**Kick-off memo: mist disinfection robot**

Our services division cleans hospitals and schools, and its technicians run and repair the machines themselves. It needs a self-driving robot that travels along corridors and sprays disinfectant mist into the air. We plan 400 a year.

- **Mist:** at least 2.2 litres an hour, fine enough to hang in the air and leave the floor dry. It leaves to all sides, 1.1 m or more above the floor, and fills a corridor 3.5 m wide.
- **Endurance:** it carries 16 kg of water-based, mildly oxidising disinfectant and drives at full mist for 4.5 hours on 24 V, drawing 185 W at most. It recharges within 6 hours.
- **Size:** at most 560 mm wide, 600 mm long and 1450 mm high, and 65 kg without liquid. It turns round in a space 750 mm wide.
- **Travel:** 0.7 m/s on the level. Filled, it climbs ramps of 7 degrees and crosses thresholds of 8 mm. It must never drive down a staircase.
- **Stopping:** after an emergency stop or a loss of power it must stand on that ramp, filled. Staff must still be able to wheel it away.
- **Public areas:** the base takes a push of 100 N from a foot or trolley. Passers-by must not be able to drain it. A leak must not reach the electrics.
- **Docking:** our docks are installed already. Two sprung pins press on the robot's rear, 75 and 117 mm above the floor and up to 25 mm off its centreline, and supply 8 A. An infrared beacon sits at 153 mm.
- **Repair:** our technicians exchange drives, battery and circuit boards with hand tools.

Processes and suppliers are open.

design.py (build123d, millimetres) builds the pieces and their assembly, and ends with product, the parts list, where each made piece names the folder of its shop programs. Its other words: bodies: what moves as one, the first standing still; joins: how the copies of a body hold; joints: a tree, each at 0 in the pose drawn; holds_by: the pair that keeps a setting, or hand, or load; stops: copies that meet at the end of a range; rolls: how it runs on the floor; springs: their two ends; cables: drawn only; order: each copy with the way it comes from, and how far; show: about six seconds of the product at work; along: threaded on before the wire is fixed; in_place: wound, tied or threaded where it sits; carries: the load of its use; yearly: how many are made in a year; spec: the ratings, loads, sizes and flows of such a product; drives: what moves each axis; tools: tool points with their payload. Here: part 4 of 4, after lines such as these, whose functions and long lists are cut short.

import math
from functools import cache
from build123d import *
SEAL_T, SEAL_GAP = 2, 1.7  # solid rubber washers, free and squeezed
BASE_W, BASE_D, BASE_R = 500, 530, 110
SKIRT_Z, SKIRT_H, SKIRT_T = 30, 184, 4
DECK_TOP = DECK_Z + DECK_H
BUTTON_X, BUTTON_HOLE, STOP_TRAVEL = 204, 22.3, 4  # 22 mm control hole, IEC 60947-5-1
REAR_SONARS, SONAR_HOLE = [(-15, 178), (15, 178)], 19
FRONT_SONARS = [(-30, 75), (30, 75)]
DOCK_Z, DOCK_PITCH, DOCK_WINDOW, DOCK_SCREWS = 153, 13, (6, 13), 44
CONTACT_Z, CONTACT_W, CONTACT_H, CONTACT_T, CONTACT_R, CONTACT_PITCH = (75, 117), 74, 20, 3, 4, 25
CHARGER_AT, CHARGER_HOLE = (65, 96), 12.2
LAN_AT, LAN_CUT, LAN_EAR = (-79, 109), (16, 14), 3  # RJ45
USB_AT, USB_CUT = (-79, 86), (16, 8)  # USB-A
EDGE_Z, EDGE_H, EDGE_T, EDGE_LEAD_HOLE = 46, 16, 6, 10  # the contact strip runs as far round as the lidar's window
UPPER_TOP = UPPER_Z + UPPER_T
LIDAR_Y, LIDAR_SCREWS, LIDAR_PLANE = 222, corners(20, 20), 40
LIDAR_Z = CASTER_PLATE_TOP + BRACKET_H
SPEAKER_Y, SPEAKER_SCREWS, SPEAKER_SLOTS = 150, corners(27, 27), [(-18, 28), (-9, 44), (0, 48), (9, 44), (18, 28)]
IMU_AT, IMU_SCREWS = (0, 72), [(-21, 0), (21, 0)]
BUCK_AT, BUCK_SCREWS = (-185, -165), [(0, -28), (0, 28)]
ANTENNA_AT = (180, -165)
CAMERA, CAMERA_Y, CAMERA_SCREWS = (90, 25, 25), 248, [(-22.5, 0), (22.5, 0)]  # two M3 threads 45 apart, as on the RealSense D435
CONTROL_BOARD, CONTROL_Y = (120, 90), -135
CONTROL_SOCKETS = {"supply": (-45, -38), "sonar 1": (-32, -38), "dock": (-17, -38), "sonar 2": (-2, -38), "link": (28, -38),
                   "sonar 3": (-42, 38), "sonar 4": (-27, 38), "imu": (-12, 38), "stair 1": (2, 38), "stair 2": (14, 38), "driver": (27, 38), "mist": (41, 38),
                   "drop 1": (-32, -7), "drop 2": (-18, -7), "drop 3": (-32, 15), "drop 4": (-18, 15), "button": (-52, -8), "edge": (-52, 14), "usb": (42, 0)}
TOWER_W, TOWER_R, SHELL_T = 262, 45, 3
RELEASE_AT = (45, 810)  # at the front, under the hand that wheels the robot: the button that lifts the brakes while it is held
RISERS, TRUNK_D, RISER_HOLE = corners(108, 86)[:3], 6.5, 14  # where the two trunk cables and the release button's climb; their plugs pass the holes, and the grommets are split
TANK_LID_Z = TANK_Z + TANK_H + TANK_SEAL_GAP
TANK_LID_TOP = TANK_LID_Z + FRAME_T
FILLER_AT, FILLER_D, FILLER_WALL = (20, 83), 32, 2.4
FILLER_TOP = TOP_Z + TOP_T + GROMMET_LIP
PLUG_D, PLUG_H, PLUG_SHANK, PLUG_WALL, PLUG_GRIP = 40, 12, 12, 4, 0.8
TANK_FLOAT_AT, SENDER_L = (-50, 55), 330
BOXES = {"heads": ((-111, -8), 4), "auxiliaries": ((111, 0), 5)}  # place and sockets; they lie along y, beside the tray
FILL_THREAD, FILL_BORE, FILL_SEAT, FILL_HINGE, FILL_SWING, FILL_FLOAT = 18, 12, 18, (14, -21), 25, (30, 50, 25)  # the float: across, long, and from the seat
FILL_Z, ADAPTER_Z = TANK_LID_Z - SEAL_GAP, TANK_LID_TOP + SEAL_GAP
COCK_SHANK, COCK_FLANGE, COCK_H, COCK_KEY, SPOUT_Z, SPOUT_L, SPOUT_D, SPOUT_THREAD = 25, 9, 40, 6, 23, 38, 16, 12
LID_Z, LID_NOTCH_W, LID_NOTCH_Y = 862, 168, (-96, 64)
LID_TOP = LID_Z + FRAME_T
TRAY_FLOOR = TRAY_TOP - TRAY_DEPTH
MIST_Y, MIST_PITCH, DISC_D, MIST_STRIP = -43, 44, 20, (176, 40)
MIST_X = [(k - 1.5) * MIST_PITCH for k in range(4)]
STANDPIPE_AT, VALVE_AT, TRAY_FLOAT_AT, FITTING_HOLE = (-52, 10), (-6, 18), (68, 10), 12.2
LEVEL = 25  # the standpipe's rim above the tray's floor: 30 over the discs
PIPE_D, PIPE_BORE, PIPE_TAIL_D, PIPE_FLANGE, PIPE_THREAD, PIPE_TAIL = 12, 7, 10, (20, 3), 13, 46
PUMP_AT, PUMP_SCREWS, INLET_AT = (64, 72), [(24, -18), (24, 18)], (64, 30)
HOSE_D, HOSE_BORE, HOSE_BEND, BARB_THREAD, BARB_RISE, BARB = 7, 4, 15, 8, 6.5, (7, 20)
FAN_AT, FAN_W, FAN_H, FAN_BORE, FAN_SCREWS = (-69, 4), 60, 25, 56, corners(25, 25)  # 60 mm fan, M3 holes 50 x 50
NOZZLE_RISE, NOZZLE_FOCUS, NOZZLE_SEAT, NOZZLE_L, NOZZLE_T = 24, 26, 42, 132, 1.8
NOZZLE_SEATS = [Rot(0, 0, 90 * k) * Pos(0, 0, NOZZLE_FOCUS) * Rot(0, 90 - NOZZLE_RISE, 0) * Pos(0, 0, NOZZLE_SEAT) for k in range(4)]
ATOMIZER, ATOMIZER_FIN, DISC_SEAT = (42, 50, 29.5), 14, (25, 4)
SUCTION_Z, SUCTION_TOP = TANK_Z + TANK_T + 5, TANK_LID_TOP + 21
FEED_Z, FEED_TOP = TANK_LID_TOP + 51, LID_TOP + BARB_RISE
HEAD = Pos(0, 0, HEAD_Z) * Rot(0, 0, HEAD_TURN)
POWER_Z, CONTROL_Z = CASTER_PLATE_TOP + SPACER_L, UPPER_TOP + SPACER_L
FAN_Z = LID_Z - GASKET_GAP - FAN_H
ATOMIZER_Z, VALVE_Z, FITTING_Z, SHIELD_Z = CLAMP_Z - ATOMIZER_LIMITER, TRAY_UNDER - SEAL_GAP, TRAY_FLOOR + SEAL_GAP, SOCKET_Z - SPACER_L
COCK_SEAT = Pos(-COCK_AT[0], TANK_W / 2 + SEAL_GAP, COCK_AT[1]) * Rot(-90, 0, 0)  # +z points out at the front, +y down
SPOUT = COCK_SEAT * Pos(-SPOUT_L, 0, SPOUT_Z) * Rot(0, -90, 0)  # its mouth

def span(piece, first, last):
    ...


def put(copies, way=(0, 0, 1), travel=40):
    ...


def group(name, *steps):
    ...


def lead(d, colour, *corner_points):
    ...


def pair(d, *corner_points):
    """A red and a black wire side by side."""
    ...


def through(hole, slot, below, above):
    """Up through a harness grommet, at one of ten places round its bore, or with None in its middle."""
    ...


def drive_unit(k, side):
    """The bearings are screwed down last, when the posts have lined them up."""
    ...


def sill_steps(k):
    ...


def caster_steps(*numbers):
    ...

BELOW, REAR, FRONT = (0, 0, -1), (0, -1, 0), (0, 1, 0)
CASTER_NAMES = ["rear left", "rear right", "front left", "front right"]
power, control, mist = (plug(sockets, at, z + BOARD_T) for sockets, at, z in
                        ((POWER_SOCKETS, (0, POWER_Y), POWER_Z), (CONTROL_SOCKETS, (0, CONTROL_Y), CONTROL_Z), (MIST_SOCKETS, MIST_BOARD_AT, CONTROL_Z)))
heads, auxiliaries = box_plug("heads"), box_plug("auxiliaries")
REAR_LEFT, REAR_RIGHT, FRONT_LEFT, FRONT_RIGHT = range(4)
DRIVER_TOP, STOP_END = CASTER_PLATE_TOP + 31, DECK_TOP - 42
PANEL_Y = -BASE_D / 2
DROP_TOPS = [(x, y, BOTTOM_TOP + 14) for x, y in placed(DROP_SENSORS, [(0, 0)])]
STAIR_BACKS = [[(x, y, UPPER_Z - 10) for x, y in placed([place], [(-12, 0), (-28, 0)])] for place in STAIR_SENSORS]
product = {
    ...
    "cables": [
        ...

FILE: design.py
        lead(2.5, "yellow", (-69, 128, DRIVER_TOP - 10), (-69, 128, 200), (-69, 40, 200), (82, -60, 200), *power("left brake", 200)),
        lead(2.5, "yellow", (69, 128, DRIVER_TOP - 10), (69, 128, 188), (89, -60, 188), *power("right brake", 188)),
        lead(3, "red", (0, PANEL_Y + 14.5, CONTACT_Z[1] + 15), (0, -234, 140), (44, -234, 140), (44, -192, 140), (-40, -192, 140), *power("contacts", 140)),
        lead(3, "black", (0, PANEL_Y + 14.5, CONTACT_Z[0] + 15), (0, PANEL_Y + 14.5, 102), (0, -226, 102), (0, -226, 135), (40, -226, 135), (40, -196, 135), (-42, -196, 135), *power("contacts", 135)),
        *pair(2.5, (CHARGER_AT[0], PANEL_Y + 19, CHARGER_AT[1]), (CHARGER_AT[0], -232, CHARGER_AT[1]), (CHARGER_AT[0], -232, 158), (30, -232, 158), (30, -186, 158), (-35, -186, 158), *power("charger", 158)),
        *pair(3, *power("mist", 170)[::-1], *through(REAR_RIGHT, 3, 170, 228), (122, 30, 228), (70, 80, 228), (70, 131, 228), (46, 131, 228)),
        *pair(2.5, *power("logic", 172)[::-1], *through(REAR_LEFT, 7, 172, 224), (BUCK_AT[0] + 19, BUCK_AT[1] - 9, 224)),
        lead(3.5, "red", *power("stop", 182)[::-1], *through(REAR_RIGHT, 9, 182, 236), (222, -120, 236), (BUTTON_X + 4, -30, 226), (BUTTON_X + 4, 0, 226), (BUTTON_X + 4, 0, STOP_END)),
        lead(TRUNK_D, "yellow", (-RELEASE_AT[0], TOWER_W / 2 - 32, RELEASE_AT[1]), (-RELEASE_AT[0], 69, RELEASE_AT[1]), (*RISERS[2], RELEASE_AT[1]), (*RISERS[2], 305), (-60, 40, 305), (40, -90, 302), (100, -140, 268),
             *through(REAR_RIGHT, None, 162, 268)[::-1], *power("release", 148)),
        lead(3, "orange", (45, 110, DRIVER_TOP), (45, 110, 201), (45, 60, 201), (130, -20, 201), (130, -100, 190), *through(REAR_RIGHT, 1, 190, 244), (214, -112, 244), (BUTTON_X - 4, -30, 226), (BUTTON_X - 4, 0, 226), (BUTTON_X - 4, 0, STOP_END)),
        lead(5, "grey", *power("link", 163)[::-1], *through(REAR_RIGHT, 6, 163, 250), *control("link", 250)),
        *pair(2.5, (BUCK_AT[0] + 8, BUCK_AT[1] + 10, UPPER_TOP + 22), (BUCK_AT[0] + 8, BUCK_AT[1] + 10, 250), (-170, -60, 250), (-27, -68, 250), (-27, -68, 232), (-27, -40, 232)),
        *pair(2, (BUCK_AT[0] + 8, BUCK_AT[1] - 10, UPPER_TOP + 22), (BUCK_AT[0] + 8, BUCK_AT[1] - 10, 256), *control("supply", 256)),
        lead(3.5, "blue", (CONTROL_SOCKETS["usb"][0], CONTROL_Y, CONTROL_Z + 6), (76, CONTROL_Y, CONTROL_Z + 6), (76, -70, CONTROL_Z + 6), (27, -70, CONTROL_Z + 6), (27, -41, CONTROL_Z + 6)),
        lead(4, "blue", (LAN_AT[0], PANEL_Y + 24, LAN_AT[1]), (LAN_AT[0], -222, LAN_AT[1]), (LAN_AT[0], -222, 160), (-155, -222, 160), (-155, -165, 160), *through(REAR_LEFT, 0, 160, 233),
             (-70, -125, 233), (-70, -78, 233), (-9, -78, 233), (-9, -41, 233)),
        lead(3.5, "black", (USB_AT[0], PANEL_Y + 24, USB_AT[1]), (USB_AT[0], -226, USB_AT[1]), (-105, -226, USB_AT[1]), (-105, -226, 150), (-165, -226, 150), (-165, -165, 150),
             *through(REAR_LEFT, 5, 150, 240), (-76, -125, 240), (-76, -83, 240), (9, -83, 236), (9, -41, 236)),
        *[lead(3, "grey", (x, PANEL_Y + 18, z), (x, -232, z), (11 * x, -232, z), (11 * x, -156, z), *through(hole, slot, z, height), *control(f"sonar {k}", height))
          for k, ((x, z), hole, slot, height) in enumerate(zip(REAR_SONARS, (REAR_LEFT, REAR_RIGHT), (3, 2), (246, 257)), 1)],
        lead(3, "yellow", (8, PANEL_Y + 22, DOCK_Z), (8, -212, DOCK_Z), (8, -212, 187), (160, -212, 187), (160, -174, 187), *through(REAR_RIGHT, 8, 187, 263), *control("dock", 263)),
        *[lead(3, colour, *start, (start[-1][0], 114 - 4 * k, start[-1][2]), (-134 + 4 * k, 114 - 4 * k, start[-1][2]), (-134 + 4 * k, 74, start[-1][2]), (-134 + 4 * k, 74, 186),
               *through(FRONT_LEFT, slot, 186, 252 + 4 * k), (-80 + 4 * k, 130, 252 + 4 * k), (-80 + 4 * k, -60, 252 + 4 * k), *control(socket, 252 + 4 * k))
          for k, (colour, socket, slot, start) in enumerate((
              ("red", "edge", 5, [(0, -PANEL_Y - 3 * SKIRT_T, EDGE_Z), (0, 232, EDGE_Z), (0, 232, 68), (46, 222, 68)]),
              ("grey", "sonar 3", 6, [(FRONT_SONARS[0][0], -PANEL_Y - 18, FRONT_SONARS[0][1]), (FRONT_SONARS[0][0], 226, FRONT_SONARS[0][1]), (22, 226, FRONT_SONARS[0][1])]),
              ("grey", "sonar 4", 7, [(FRONT_SONARS[1][0], -PANEL_Y - 18, FRONT_SONARS[1][1]), (FRONT_SONARS[1][0], 226, FRONT_SONARS[1][1]), (76, 226, FRONT_SONARS[1][1])])))],
        lead(3, "white", DROP_TOPS[0], (*DROP_TOPS[0][:2], 86), (-128, -74, 86), (-128, -74, 182), *through(REAR_LEFT, 9, 182, 268), *control("drop 1", 268)),
        lead(3, "white", DROP_TOPS[1], (*DROP_TOPS[1][:2], 86), (128, -74, 86), (128, -74, 178), *through(REAR_RIGHT, 0, 178, 276), *control("drop 2", 276)),
        lead(3, "white", DROP_TOPS[2], (*DROP_TOPS[2][:2], 86), (-142, 78, 86), (-142, 78, 180), *through(FRONT_LEFT, 8, 180, 264), (-68, 130, 264), (-68, -60, 264), *control("drop 3", 264)),
        lead(3, "white", DROP_TOPS[3], (*DROP_TOPS[3][:2], 86), *through(FRONT_RIGHT, 0, 86, 240), (76, 40, 240), (76, -60, 260), *control("drop 4", 260)),
        lead(3, "orange", *STAIR_BACKS[0], (-150, 150, 192), *through(FRONT_LEFT, 9, 192, 268), (-64, 130, 268), (-64, -50, 268), *control("stair 1", 268)),
        lead(3, "orange", *STAIR_BACKS[1], *through(FRONT_RIGHT, 2, 190, 246), (70, 46, 246), (70, -50, 246), *control("stair 2", 246)),
        lead(3, "green", (-50, 170, DRIVER_TOP), (-50, 170, 176), *through(FRONT_LEFT, 0, 176, 273), (-40, 110, 273), (-40, -50, 273), *control("driver", 273)),
        lead(3.5, "black", (0, LIDAR_Y - 28, LIDAR_Z + 20), (0, 180, LIDAR_Z + 20), *through(FRONT_LEFT, 2, LIDAR_Z + 20, 240), (-80, 130, 240), (-74, 12, 228), (-35, 12, 228)),
        lead(4, "blue", (-30, CAMERA_Y - CAMERA[1] / 2, 194), (-30, 215, 194), (-90, 215, 190), *through(FRONT_LEFT, 1, 190, 246), (-66, 120, 246), (-62, -31, 236), (-34.5, -31, 236)),
        lead(3, "black", (-20, SPEAKER_Y, 57), (-60, SPEAKER_Y, 57), (-72, 100, 57), (-112, 76, 57), (-124, 62, 100), (-124, 62, 170), *through(FRONT_LEFT, 4, 170, 229), (-76, 125, 229), (-76, -26, 229), (-34.5, -26, 229)),
        lead(3, "white", (-14, IMU_AT[1] - 12, UPPER_TOP + 15), (-14, IMU_AT[1] - 12, 256), *control("imu", 256)),
        lead(3, "blue", (-BUTTON_X, 0, DECK_TOP - 32), (-BUTTON_X, 0, 238), (-222, -118, 244), (-140, -143, 246), *control("button", 246)),
        lead(2, "black", (ANTENNA_AT[0], ANTENNA_AT[1] + 23, UPPER_TOP + 6), (ANTENNA_AT[0], -70, UPPER_TOP + 6), (90, -70, 220), (90, 12, 228), (35, 12, 228)),
        *pair(3, (46, 162, 228), (60, 162, 228), (60, 162, 256), *mist("supply", 256)),
        lead(3, "green", *control("mist", 254)[::-1], (70, -70, 254), (184, -40, 250), (184, 90, 250), *mist("bus", 250)),
        lead(TRUNK_D, "black", *heads(0, 772)[::-1], (*RISERS[0], 772), (*RISERS[0], 292), (60, -60, 292), (158, -30, 264), (158, 173, 264), *mist("heads", 264)),
        lead(TRUNK_D, "grey", *auxiliaries(0, 772)[::-1], (*RISERS[1], 772), (*RISERS[1], 264), (172, -40, 264), (172, 100, 264), *mist("auxiliaries", 264)),
        *[lead(2.5, "red", (x, MIST_Y + ATOMIZER[1] / 2, ATOMIZER_Z - 9), (x, 3 * k - 9, ATOMIZER_Z - 9), (3 * k - 92, 3 * k - 9, ATOMIZER_Z - 9), (3 * k - 92, 52, ATOMIZER_Z - 9), (3 * k - 92, 52, 762 + 4 * k),
               (BOXES["heads"][0][0], 52, 762 + 4 * k), *heads(4 - k, 762 + 4 * k)) for k, x in enumerate(MIST_X)],
        lead(2.5, "black", (FAN_AT[0], FAN_AT[1] + 24, FAN_Z + FAN_H), (FAN_AT[0], FAN_AT[1] + 24, FEED_TOP), (FAN_AT[0], 68, FEED_TOP), (FAN_AT[0], 68, 836), (FAN_AT[0], 50, 836), (FAN_AT[0], 50, 796),
             (BOXES["auxiliaries"][0][0], 50, 796), *auxiliaries(1, 796)),
        lead(2.5, "blue", (VALVE_AT[0] + 40, VALVE_AT[1], VALVE_Z - 13), (VALVE_AT[0] + 50, VALVE_AT[1], VALVE_Z - 13), (VALVE_AT[0] + 50, 49, VALVE_Z - 13), (VALVE_AT[0] + 50, 49, 786),
             (BOXES["auxiliaries"][0][0], 49, 786), *auxiliaries(3, 786)),
        lead(2.5, "red", (BOXES["auxiliaries"][0][0], PUMP_AT[1], TANK_LID_TOP + 50), (BOXES["auxiliaries"][0][0], PUMP_AT[1], 780), *auxiliaries(5, 780)),
        lead(2, "white", (*TRAY_FLOAT_AT, FITTING_Z - PIPE_THREAD), (*TRAY_FLOAT_AT, 730), (TRAY_FLOAT_AT[0], 49, 730), (TRAY_FLOAT_AT[0], 49, 782), (BOXES["auxiliaries"][0][0], 49, 782), *auxiliaries(4, 782)),
        lead(2, "white", (*TANK_FLOAT_AT, TANK_LID_Z - SEAL_GAP + 12), (*TANK_FLOAT_AT, 791), (BOXES["auxiliaries"][0][0], TANK_FLOAT_AT[1], 791), *auxiliaries(2, 791)),
    ],
    # Service: four screws at the sides free each skirt half, which bares fuses, battery plug, power board, driver and lidar. With the tank drained, battery and casters come out downward on a stand.
    # Four post screws free tower and deck as one, which bares computer, boards and converters. Top lid and upper shell lift off the mist unit and its filter.
    # To drain, a hose goes on the spout in place of its cap, and the key opens the cock. The atomizers are descaled in place: the pump runs the solution through the tray, and the cock lets it out.
    "order": [
        put("Bottom plate-1"), put(span("Lower standoff", 1, 8) + span("Guide post", 1, 4)), put(span("Guide washer", 1, 4), BELOW, 15), put(span("Chassis screw", 1, 12), BELOW, 25),
        put(span("Stop washer", 1, 4), travel=200), *drive_unit(1, "left"), *drive_unit(2, "right"),
        put(span("Wheel spring", 1, 4), travel=130), put(span("Spring sleeve", 1, 4), travel=110), put(span("Sleeve washer", 1, 4)), put(span("Sleeve nut", 1, 4)),
        put(["Speaker-1", *span("Drop sensor", 1, 4)]), put(span("Unit screw", 1, 4) + span("Small screw", 7, 14)), *sill_steps(1), *sill_steps(2), put(span("Sill screw", 1, 4), BELOW, 15),
        group("rear truck", put("Rear caster plate-1"), *caster_steps(1, 2), put(span("Spacer", 1, 6)), put("Power board-1"), put(span("Board screw", 1, 6))), put("@rear truck", travel=230),
        group("lidar", put("Lidar bracket-1"), put("Lidar-1"), put(span("Small screw", 1, 4), BELOW, 25)),
        group("front truck", put("Front caster plate-1"), *caster_steps(3, 4), put("Motor driver-1"), put(span("Unit screw", 5, 8)), put("@lidar"), put(span("Unit screw", 9, 12)),
              put(span("Spacer", 21, 22)), put(span("Cable clamp", 1, 2)), put(span("Board screw", 21, 22))), put("@front truck", travel=230),
        put(span("Upper standoff", 1, 8)),
        group("electronics", put("Upper plate-1"), put(span("Harness grommet", 1, 4), travel=15), put(span("Skirt cleat", 1, 2) + span("Stair sensor", 1, 2) + ["Depth camera-1"], BELOW),
              put(span("Cleat screw", 1, 4) + span("Camera screw", 1, 2)), put(span("Small screw", 15, 18), BELOW), put(span("Spacer", 7, 20)), put(["Computer-1", "Control board-1", "Mist board-1", "Inertial sensor-1", "Mist converter-1", "Logic converter-1", "Antenna-1"]),
              put(span("Board screw", 7, 20) + span("Small screw", 5, 6) + span("Unit screw", 13, 18))), put("@electronics", travel=60),
        put(span("Chassis screw", 13, 20) + span("Post nut", 1, 4)),
        group("lower tower", put("Lap band-1"), put("Band insert-1", REAR, 10), put("Band insert-2", FRONT, 10), put("Lower shell-1", BELOW), put("Tower rim-1", BELOW), put("Blanking plug-1", REAR, 15),
              put("Sight pane-1", REAR, 15)),
        group("vessel", put("Tower floor-1"), put(span("Riser grommet", 1, 3), travel=15), put("Tank-1")),
        group("cock", put(["Drain cock-1", "Drain cock plug-1"]), put("Connector seal-1", REAR), put("Spout seal-1", (-1, 0, 0)), put("Spout cap-1", (-1, 0, 0))),
        group("pick-up", put("Drain elbow-1"), put("Elbow seal-1", FRONT)),
        group("tank top", put("Tank lid-1"), put(["Small grommet-1", *span("Riser grommet", 4, 6), *span("Return grommet", 1, 2)], travel=15), put(["Tank gasket-1", "Seal washer-1", "Connector seal-2"], BELOW),
              put("Level sender-1", BELOW), put(["Fill valve-1", "Fill valve float-1"], BELOW), put(["Thin nut-2", "Connector seal-3"]), put("Filler adapter-1"), put("Filler tube-1"),
              put(["Atomizer distributor-1", "Auxiliary distributor-1", "Air duct-1"]), put(span("Short screw", 3, 8), travel=70), put("Pump-1"), put(span("Short screw", 1, 2)),
              {"put": ["Suction hose-1"], "in_place": "threaded"}, {"put": ["Hose clip-1"], "in_place": "opened"}),
        group("tower", put("Deck-1"), put("Seam profile-1", BELOW), put(["Stop button-1", "Stop button head-1"], travel=60), put(["Start button-1", "Start button key-1"], travel=60),
              put(span("Button nut", 1, 2), BELOW, 60), put(span("Tower post", 1, 4), BELOW, 170), put("Foot strip-1"), put("@lower tower"), put("@vessel", travel=400), put("@cock", FRONT),
              *[{"put": [inside], "path": [[0, -60, 0], [0, 0, 360]]} for inside in ("Connector nut-1", "@pick-up")],
              put(span("Tank rod", 1, 4), travel=380), put("@tank top", travel=360), put(span("Chamber rod", 1, 4))),
        put("@tower", travel=240), put(span("Post screw", 1, 4), BELOW),
        group("tray", put("Mist tray-1"), put(["Atomizer gasket-1", "Seal washer-4"], BELOW), put("Atomizer gasket-2", travel=120), put("Atomizer clamp-1", travel=120), put(span("Atomizer limiter", 1, 8), BELOW),
              *[put([f"Atomizer-{k}", f"Atomizer disc-{k}"], BELOW) for k in range(1, 5)], put(span("Bonded washer", 1, 8), travel=120), put(span("Atomizer screw", 1, 8), travel=130),
              put(span("Seal washer", 2, 3), travel=120), put("Drain valve-1", BELOW), put(["Standpipe-1", "Tray float switch-1", "Drain fitting-1"], travel=170), put(span("Thin nut", 3, 4), BELOW, 60)),
        group("socket", put("Mast socket-1"), put(span("Socket insert", 1, 8), BELOW, 45), put("Mast O-ring-1"), put("Mast O-ring-2")),
        group("chamber", put("Chamber lid-1"), put(["Socket gasket-1", "Hose barb-1"]), put(["Fan gasket-1", "Barb nut-1"], BELOW), put(span("Limiter", 1, 4)), put(span("Limiter", 5, 8), BELOW),
              put("@socket"), put(span("Socket screw", 1, 4), BELOW), put(["Fan frame-1", "Fan impeller-1"], BELOW), put("Air baffle-1", BELOW), put(span("Fan screw", 1, 4), BELOW, 90),
              put(span("Spacer", 23, 26), BELOW), put("Droplet shield-1", BELOW), put(span("Shield screw", 1, 4), BELOW),
              put("Tray gasket-1", BELOW, 90), put("@tray", BELOW, 90), put(span("Tray limiter", 1, 12), BELOW), put("Tray ring-1", BELOW, 180), put(span("Tray screw", 1, 12))),
        put("@chamber", travel=190), put(span("Top rod", 1, 4)), {"put": ["Feed hose-1"], "in_place": "threaded"}, {"put": span("Hose clip", 2, 3), "in_place": "opened"},
        group("filter", put("Filter holder-1"), put("Air filter-1", REAR)),
        group("upper tower", put("Upper shell-1"), put("Tower rim-2"), put("Lid gasket-1"), put("@filter", FRONT), put(["Release button-1", "Release button key-1"], FRONT), put("Button nut-3", REAR)),
        put("@upper tower", travel=200), put("Lap screw-1", REAR), put("Lap screw-2", FRONT),
        group("lid", put("Top lid-1"), put(["Lid grommet-1", "Socket grommet-1"], travel=15)), put("@lid"), put(span("Lid screw", 1, 4)), put("Filler plug-1"),
        group("mast", put("Spray head-1"), *[put(f"Nozzle-{k}", Plane(HEAD * seat).z_dir) for k, seat in enumerate(NOZZLE_SEATS, 1)], put("Mast-1", BELOW)), put("@mast", travel=60),
        group("battery", put("Battery tray-1"), put("Battery-1"),
              *[step for k in (1, 2) for step in (group(f"strap {k}", put(f"Battery strap-{k}"), put(f"Battery pad-{k}", BELOW, 160)), put(f"@strap {k}", travel=170))], put(span("Strap screw", 1, 4))),
        put("@battery", BELOW, 180), put(span("Hatch screw", 1, 6), BELOW, 15),
        group("rear cover", put("Rear skirt-1"), put(span("Skirt block", 1, 2), FRONT), put(span("Sonar", 1, 2) + span("Charging contact", 1, 2) + ["Charging socket-1"], REAR),
              put(["Main switch-1", "Main switch rocker-1"], REAR), put(["Contact insulator-1", "Network socket-1", "USB socket-1", "Thin nut-1"], FRONT),
              put(span("Contact screw", 1, 4) + span("Terminal screw", 1, 2) + span("Port screw", 1, 4), REAR), put(span("Terminal washer", 1, 2), FRONT), put(span("Ring terminal", 1, 2) + ["Dock receiver-1"], FRONT),
              put(span("Contact nut", 1, 4) + span("Terminal nut", 1, 2) + span("Receiver screw", 1, 2), FRONT)), put("@rear cover", REAR, 280),
        group("front cover", put("Front skirt-1"), put(span("Skirt block", 3, 4), REAR), put([*span("Sonar", 3, 4), "Contact strip-1"], FRONT)), put("@front cover", FRONT, 280),
        put(span("Side screw", 1, 4), (-1, 0, 0)), put(span("Side screw", 5, 8), (1, 0, 0)),
    ],
    "show": [
        {"move": {"fill valve": FILL_SWING}, "seconds": 0.4},
        {"light": True, "move": {"fan": 720}, "seconds": 0.6, "steady": True},
        {"move": {"roll": 450, "fan": 2880}, "seconds": 1.8},
        {"move": {"roll": 520, "fan": 3360, "left suspension": 10, "right suspension": 10}, "seconds": 0.4},
        {"move": {"roll": 600, "fan": 3840, "left suspension": 0, "right suspension": 0}, "seconds": 0.4},
        {"move": {"fan": 4800, **{f"{name} swivel": 180 for name in CASTER_NAMES}}, "seconds": 0.8},
        {"move": {"roll": 0, "fan": 7200}, "seconds": 2},
        {"move": {"stop button": STOP_TRAVEL}, "seconds": 0.3},
        {"move": {"drain cock": 90, "fill valve": 0}, "seconds": 0.5},
    ],
    "spec": {
        "size": [BASE_W, BASE_D, 1305],
        "grams": 55000,
        "volts": 24, "watts": 185, "run_hours": 4.5,
        "flows": [{"of": "air", "bar": 0.001, "in": [FAN_AT[0] - 15, FAN_AT[1] - 15, LID_Z], "out": list((HEAD * NOZZLE_SEATS[0] * Pos(0, 0, NOZZLE_L - 3)).position), "bore": 6},
                  {"of": "water", "bar": 0.3, "in": [*PUMP_AT, SUCTION_Z + 3], "out": [*INLET_AT, LID_TOP - BARB_THREAD + 1], "bore": 2.5},
                  {"of": "water", "bar": 0.005, "in": [*STANDPIPE_AT, TRAY_FLOOR + LEVEL - 2], "out": [*STANDPIPE_AT, FITTING_Z - PIPE_TAIL + 2], "bore": 6},
                  {"of": "water", "bar": 0.04, "in": list((COCK_SEAT * Pos(0, 0, 3 - COCK_SHANK)).position), "out": list((SPOUT * Pos(0, 0, -3)).position), "open": {"drain cock": 90}, "shut": {"drain cock": 0}, "bore": 8},
                  {"of": "water", "bar": 0.02, "in": [*FILLER_AT, FILLER_TOP - PLUG_SHANK - 5], "out": [*FILLER_AT, FILL_Z - FILL_SEAT + 2], "bore": 10}],
    },
}
